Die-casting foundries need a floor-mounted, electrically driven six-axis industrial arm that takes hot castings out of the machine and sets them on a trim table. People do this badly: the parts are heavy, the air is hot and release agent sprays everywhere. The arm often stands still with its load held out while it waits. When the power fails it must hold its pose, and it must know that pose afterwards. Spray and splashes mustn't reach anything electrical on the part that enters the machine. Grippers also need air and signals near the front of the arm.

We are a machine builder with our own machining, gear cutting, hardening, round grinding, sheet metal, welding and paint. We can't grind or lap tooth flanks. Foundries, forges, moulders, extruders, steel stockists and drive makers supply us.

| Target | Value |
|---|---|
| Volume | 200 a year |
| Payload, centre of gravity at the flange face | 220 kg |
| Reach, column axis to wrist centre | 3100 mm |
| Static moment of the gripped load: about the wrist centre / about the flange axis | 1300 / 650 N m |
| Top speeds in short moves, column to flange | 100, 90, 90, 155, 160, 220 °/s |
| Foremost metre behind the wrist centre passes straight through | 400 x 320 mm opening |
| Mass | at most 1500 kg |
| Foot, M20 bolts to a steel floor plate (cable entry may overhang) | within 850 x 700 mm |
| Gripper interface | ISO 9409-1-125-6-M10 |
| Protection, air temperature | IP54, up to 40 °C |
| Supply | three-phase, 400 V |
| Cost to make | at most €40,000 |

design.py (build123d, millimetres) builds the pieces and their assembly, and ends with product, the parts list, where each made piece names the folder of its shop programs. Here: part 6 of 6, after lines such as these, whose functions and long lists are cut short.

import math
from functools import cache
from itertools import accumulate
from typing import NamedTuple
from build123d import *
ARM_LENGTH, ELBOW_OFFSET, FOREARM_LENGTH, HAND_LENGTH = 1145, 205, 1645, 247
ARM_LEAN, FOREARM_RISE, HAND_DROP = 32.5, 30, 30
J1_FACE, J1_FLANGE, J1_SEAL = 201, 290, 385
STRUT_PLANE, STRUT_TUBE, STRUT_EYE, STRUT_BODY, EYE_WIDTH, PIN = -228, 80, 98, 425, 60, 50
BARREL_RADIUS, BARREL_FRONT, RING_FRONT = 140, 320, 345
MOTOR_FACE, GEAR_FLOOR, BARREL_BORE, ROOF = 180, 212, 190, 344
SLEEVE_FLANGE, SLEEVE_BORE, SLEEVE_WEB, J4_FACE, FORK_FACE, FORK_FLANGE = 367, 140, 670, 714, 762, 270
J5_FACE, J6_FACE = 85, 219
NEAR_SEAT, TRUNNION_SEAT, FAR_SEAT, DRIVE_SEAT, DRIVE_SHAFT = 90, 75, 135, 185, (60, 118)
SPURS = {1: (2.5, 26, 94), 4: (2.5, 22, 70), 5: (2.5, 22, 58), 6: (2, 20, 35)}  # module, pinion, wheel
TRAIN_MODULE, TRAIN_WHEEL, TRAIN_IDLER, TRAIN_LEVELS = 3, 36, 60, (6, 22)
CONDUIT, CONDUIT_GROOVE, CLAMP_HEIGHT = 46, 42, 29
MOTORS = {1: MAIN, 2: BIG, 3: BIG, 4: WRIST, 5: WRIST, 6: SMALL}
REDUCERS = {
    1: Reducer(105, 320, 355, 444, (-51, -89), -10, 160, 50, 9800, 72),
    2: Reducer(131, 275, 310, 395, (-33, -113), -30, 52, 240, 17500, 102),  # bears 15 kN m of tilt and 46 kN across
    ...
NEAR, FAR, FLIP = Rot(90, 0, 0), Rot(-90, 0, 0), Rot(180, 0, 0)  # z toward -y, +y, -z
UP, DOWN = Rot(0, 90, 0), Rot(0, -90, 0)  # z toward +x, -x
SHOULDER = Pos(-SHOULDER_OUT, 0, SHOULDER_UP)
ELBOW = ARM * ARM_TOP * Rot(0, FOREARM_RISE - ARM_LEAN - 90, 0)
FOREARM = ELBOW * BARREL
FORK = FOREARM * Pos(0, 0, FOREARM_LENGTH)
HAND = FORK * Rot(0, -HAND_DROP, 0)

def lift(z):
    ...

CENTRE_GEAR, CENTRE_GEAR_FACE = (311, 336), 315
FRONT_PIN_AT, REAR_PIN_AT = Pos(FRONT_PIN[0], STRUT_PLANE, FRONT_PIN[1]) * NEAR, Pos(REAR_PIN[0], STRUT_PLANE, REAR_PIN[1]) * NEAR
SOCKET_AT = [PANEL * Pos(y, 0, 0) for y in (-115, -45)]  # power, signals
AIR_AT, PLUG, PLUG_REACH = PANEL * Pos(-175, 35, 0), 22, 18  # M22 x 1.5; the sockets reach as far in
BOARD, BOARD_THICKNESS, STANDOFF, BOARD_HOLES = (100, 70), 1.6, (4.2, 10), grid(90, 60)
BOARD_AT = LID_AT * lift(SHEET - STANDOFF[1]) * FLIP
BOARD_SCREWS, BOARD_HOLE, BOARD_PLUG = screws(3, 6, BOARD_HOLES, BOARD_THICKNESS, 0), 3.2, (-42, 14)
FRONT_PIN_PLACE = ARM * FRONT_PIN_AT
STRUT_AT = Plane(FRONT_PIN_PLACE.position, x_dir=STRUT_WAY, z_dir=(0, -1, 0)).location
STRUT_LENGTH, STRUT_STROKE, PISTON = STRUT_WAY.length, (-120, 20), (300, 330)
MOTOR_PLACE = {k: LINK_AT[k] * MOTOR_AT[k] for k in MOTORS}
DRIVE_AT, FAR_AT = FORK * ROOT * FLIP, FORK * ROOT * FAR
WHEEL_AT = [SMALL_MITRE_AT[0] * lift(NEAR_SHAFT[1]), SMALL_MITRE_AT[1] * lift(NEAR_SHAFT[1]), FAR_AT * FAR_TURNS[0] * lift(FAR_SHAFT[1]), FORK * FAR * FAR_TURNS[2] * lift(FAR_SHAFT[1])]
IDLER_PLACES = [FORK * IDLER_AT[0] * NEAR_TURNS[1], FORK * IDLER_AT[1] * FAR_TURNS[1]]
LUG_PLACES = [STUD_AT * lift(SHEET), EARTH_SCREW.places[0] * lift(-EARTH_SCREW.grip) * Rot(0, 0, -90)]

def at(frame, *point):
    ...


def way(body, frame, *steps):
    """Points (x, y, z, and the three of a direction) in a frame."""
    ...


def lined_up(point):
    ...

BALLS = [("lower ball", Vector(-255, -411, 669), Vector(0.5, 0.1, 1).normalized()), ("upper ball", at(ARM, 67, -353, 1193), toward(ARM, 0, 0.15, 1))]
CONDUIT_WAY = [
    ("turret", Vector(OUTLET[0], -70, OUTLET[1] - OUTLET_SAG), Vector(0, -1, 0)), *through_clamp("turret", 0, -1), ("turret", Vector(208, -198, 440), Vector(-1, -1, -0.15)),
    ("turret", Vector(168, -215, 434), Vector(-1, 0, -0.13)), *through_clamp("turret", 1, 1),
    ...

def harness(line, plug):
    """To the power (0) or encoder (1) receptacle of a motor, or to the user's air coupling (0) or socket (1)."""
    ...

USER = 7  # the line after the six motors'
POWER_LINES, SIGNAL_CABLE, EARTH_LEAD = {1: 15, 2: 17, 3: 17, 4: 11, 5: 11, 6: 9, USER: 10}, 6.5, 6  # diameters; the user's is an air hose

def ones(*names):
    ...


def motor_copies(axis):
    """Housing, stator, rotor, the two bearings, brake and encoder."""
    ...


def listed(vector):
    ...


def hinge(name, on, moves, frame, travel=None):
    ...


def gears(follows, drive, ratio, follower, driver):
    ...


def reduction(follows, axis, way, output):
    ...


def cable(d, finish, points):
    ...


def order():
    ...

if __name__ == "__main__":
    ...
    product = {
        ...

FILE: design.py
        "joints": [  # the controller keeps the ranges; the J1 dog and the limit blocks of J2 and J3, for which first seats are milled and tapped, are still to be worked out
            hinge("J1", "base", "turret", lift(J1_FLANGE), [-180, 180]),
            hinge("J2", "turret", "arm", SHOULDER * FAR, [-80 - ARM_LEAN, 60 - ARM_LEAN]),
            hinge("J3", "arm", "elbow", ELBOW * FAR, [-80, 174]),
            hinge("J4", "elbow", "fork", FOREARM * lift(FORK_FACE), [-180, 180]),
            hinge("J5", "fork", "hand", FORK * FAR, [HAND_DROP - 120, HAND_DROP + 120]),
            hinge("J6", "hand", "flange", HAND * lift(J6_FACE), [-360, 360]),
            hinge("strut swing", "arm", "strut cylinder", FRONT_PIN_PLACE),
            {**hinge("strut stroke", "strut cylinder", "strut rod", STRUT_AT * UP * lift(STRUT_BODY), list(STRUT_STROKE)), "type": "slide"},
            *[{**hinge(bead[0], "arm", bead[0], lined_up(bead)), "slack": True} for bead in BALLS],  # they sit on the conduit and swing with it
            *[hinge(f"J{k} rotor", "turret" if k < 3 else "elbow", f"J{k} rotor", MOTOR_PLACE[k]) for k in MOTORS],
            *[hinge(body, on, body, frame) for body, on, frame in (
                ("J1 gear", "turret", lift(CENTRE_GEAR[0])), ("outer shaft", "elbow", FOREARM * lift(BARREL_FRONT)), ("middle shaft", "fork", DRIVE_AT * lift(DRIVE_SHAFT[0])),
                ("inner shaft", "elbow", FOREARM * lift(GEAR_FLOOR)), ("far cross shaft", "fork", WHEEL_AT[2]), ("far idler", "fork", IDLER_PLACES[1]), ("J5 input", "fork", WHEEL_AT[3]),
                ("near cross shaft", "fork", WHEEL_AT[0]), ("near idler", "fork", IDLER_PLACES[0]), ("trunnion shaft", "hand", WHEEL_AT[1]), ("J6 input", "hand", HAND * lift(NEAR_SEAT)))]],
        "bends": [ones("Strut boot", "Strut cylinder")],
        "loops": [{"between": ["strut rod", "turret"], "at": listed(REAR_PIN_AT.position), "axis": [0, 1, 0]}],
        "couples": [
            reduction("J1 gear", 1, 1, "case"), gears("J1 rotor", "J1 gear", SPURS[1][2] / SPURS[1][1], "J1 pinion-1", "Centre gear-1"),
            reduction("J2 rotor", 2, -1, "carrier"), reduction("J3 rotor", 3, 1, "carrier"), reduction("outer shaft", 4, -1, "case"),
            reduction("J5 input", 5, 1, "carrier"), gears("far idler", "J5 input", -TRAIN_WHEEL / TRAIN_IDLER, "Idler-2", "Train wheel-4"),
            gears("far cross shaft", "far idler", -TRAIN_IDLER / TRAIN_WHEEL, "Train wheel-3", "Idler-2"), gears("middle shaft", "far cross shaft", -1, "Outer mitre-1", "Large mitre-1"),
            reduction("J6 input", 6, 1, "carrier"), gears("trunnion shaft", "J6 input", -1, "Small mitre-2", "Small mitre-3"),
            gears("near idler", "trunnion shaft", -TRAIN_WHEEL / TRAIN_IDLER, "Idler-1", "Train wheel-2"),
            gears("near cross shaft", "near idler", -TRAIN_IDLER / TRAIN_WHEEL, "Train wheel-1", "Idler-1"), gears("inner shaft", "near cross shaft", 1, "Inner mitre-1", "Small mitre-1"),
            *[gears(f"J{k} rotor", shaft, way * SPURS[k][2] / SPURS[k][1], f"J{k} pinion-1", f"J{k} wheel-1") for k, shaft, way in ((4, "outer shaft", -1), (5, "middle shaft", 1), (6, "inner shaft", -1))]],
        # Rated: motor torque x ratio x efficiency, up to the motor's 1500 rpm; above that it keeps its power. Peak: what the reducer bears. Speed: the most, in short moves.
        "drives": [
            {"joint": f"J{k}", "by": motor_copies(k)[1:3], "rated": rated, "peak": REDUCERS[k].torque, "speed": speed, "brake": True, **({"with": f"J{k - 1}"} if k > 4 else {})}
            for k, (rated, speed) in enumerate(((5500, 100), (9700, 90), (8950, 90), (1450, 155), (1450, 160), (740, 220)), 1)],
        "tools": [{"on": "Tool flange-1", "at": listed(at(HAND, 0, 0, HAND_LENGTH)), "payload_kg": 220}],

        # Supply: the floor cabinet (3 x 400 V) has the breaker and fuses, one servo drive an axis, the 24 V brake outputs and the stop circuit, which cuts the drives and drops the brakes.
        # Power socket, 400 V. J2 and J3: 1.55 N m/A, 340 V at top speed, 31 A rated, 56 and 42 A peak, on 70 A contacts and 4 x 10 mm2. J1: 1.8 N m/A, 330 V, 21 A, 38 A peak, on 40 A contacts and 4 x 6 mm2.
        # J4 to J6: 1.6 N m/A, 355 V at most, 15 A peak, on 16 A contacts; J4 and J5 9 A on 4 x 1.5 mm2, J6 6 A on 4 x 1 mm2. The cores bear 105 C: four cables in the conduit at 40 C carry 38, 12.5 and 9.5 A.
        # Each of these cables has its motor's earth core, and a 24 V 1.5 A pair from the signal socket to its brake. The motors shed their heat through their flanges into the castings.
        # Signal socket: 5 V, 0.2 A and a serial pair for each encoder, with its motor's thermistor; the battery board gives the encoders 3.6 V, fused at 100 mA, while the power is off.
        # For the user's gripper: twelve cores, 24 V 2 A, from the signal socket to the socket on the elbow box, and an air hose between the two couplings.
        # Earth: 10 mm2 from the power socket to the stud in the box, and from there to the screw in the base.
        "cables": [
            cable(EARTH_LEAD, "green-yellow plastic", way("base", SOCKET_AT[0], (-12, -48, -PLUG_REACH, 0, 0, -1)) + way("base", LUG_PLACES[0], (13, 0, 3, -1, 0, 0))),
            cable(EARTH_LEAD, "green-yellow plastic", way("base", LUG_PLACES[0], (13, 0, 3, 1, 0, 0)) + way("base", Pos(), (620, -150, 70, -1, 0, 0.3), (530, -150, 110, -0.5, 0, 1)) + way("base", LUG_PLACES[1], (13, 0, 3, -1, 0, 0))),
            cable(CONDUIT, "black plastic", CONDUIT_WAY),
            *[cable(d, finish, harness(k, plug)) for k, power in POWER_LINES.items()
              for plug, (d, finish) in enumerate(zip((power, SIGNAL_CABLE), ("blue plastic", "grey rubber") if k == USER else ("orange rubber", "green rubber")))],
            cable(3, "red plastic", way("base", BOARD_AT, (*BOARD_PLUG, BOARD_THICKNESS, 0, 0, 1)) + way("base", SOCKET_AT[1], (10, 48, -PLUG_REACH, 0, 0, 1)))],
        "order": order(),
        "show": [
            {"move": {"J1": 50, "J2": -45, "J3": 15, "J5": -45}, "seconds": 1.5},
            {"move": {"J1": 50, "J2": -75, "J3": 35, "J4": 90, "J5": 20, "J6": 180}, "seconds": 1.3},
            {"move": {"J1": -70, "J2": -25, "J3": -20, "J4": -45, "J5": -50, "J6": -90}, "seconds": 1.9},
            {"move": {f"J{k}": 0 for k in MOTORS}, "seconds": 1.3}],
        "stands": False,  # it works inside a fence, and is bolted to a floor plate by ten M20
        "mounted": ["Base-1"],
        "spec": {"grams": 1280000, "volts": 400, "ip": 54},
    }
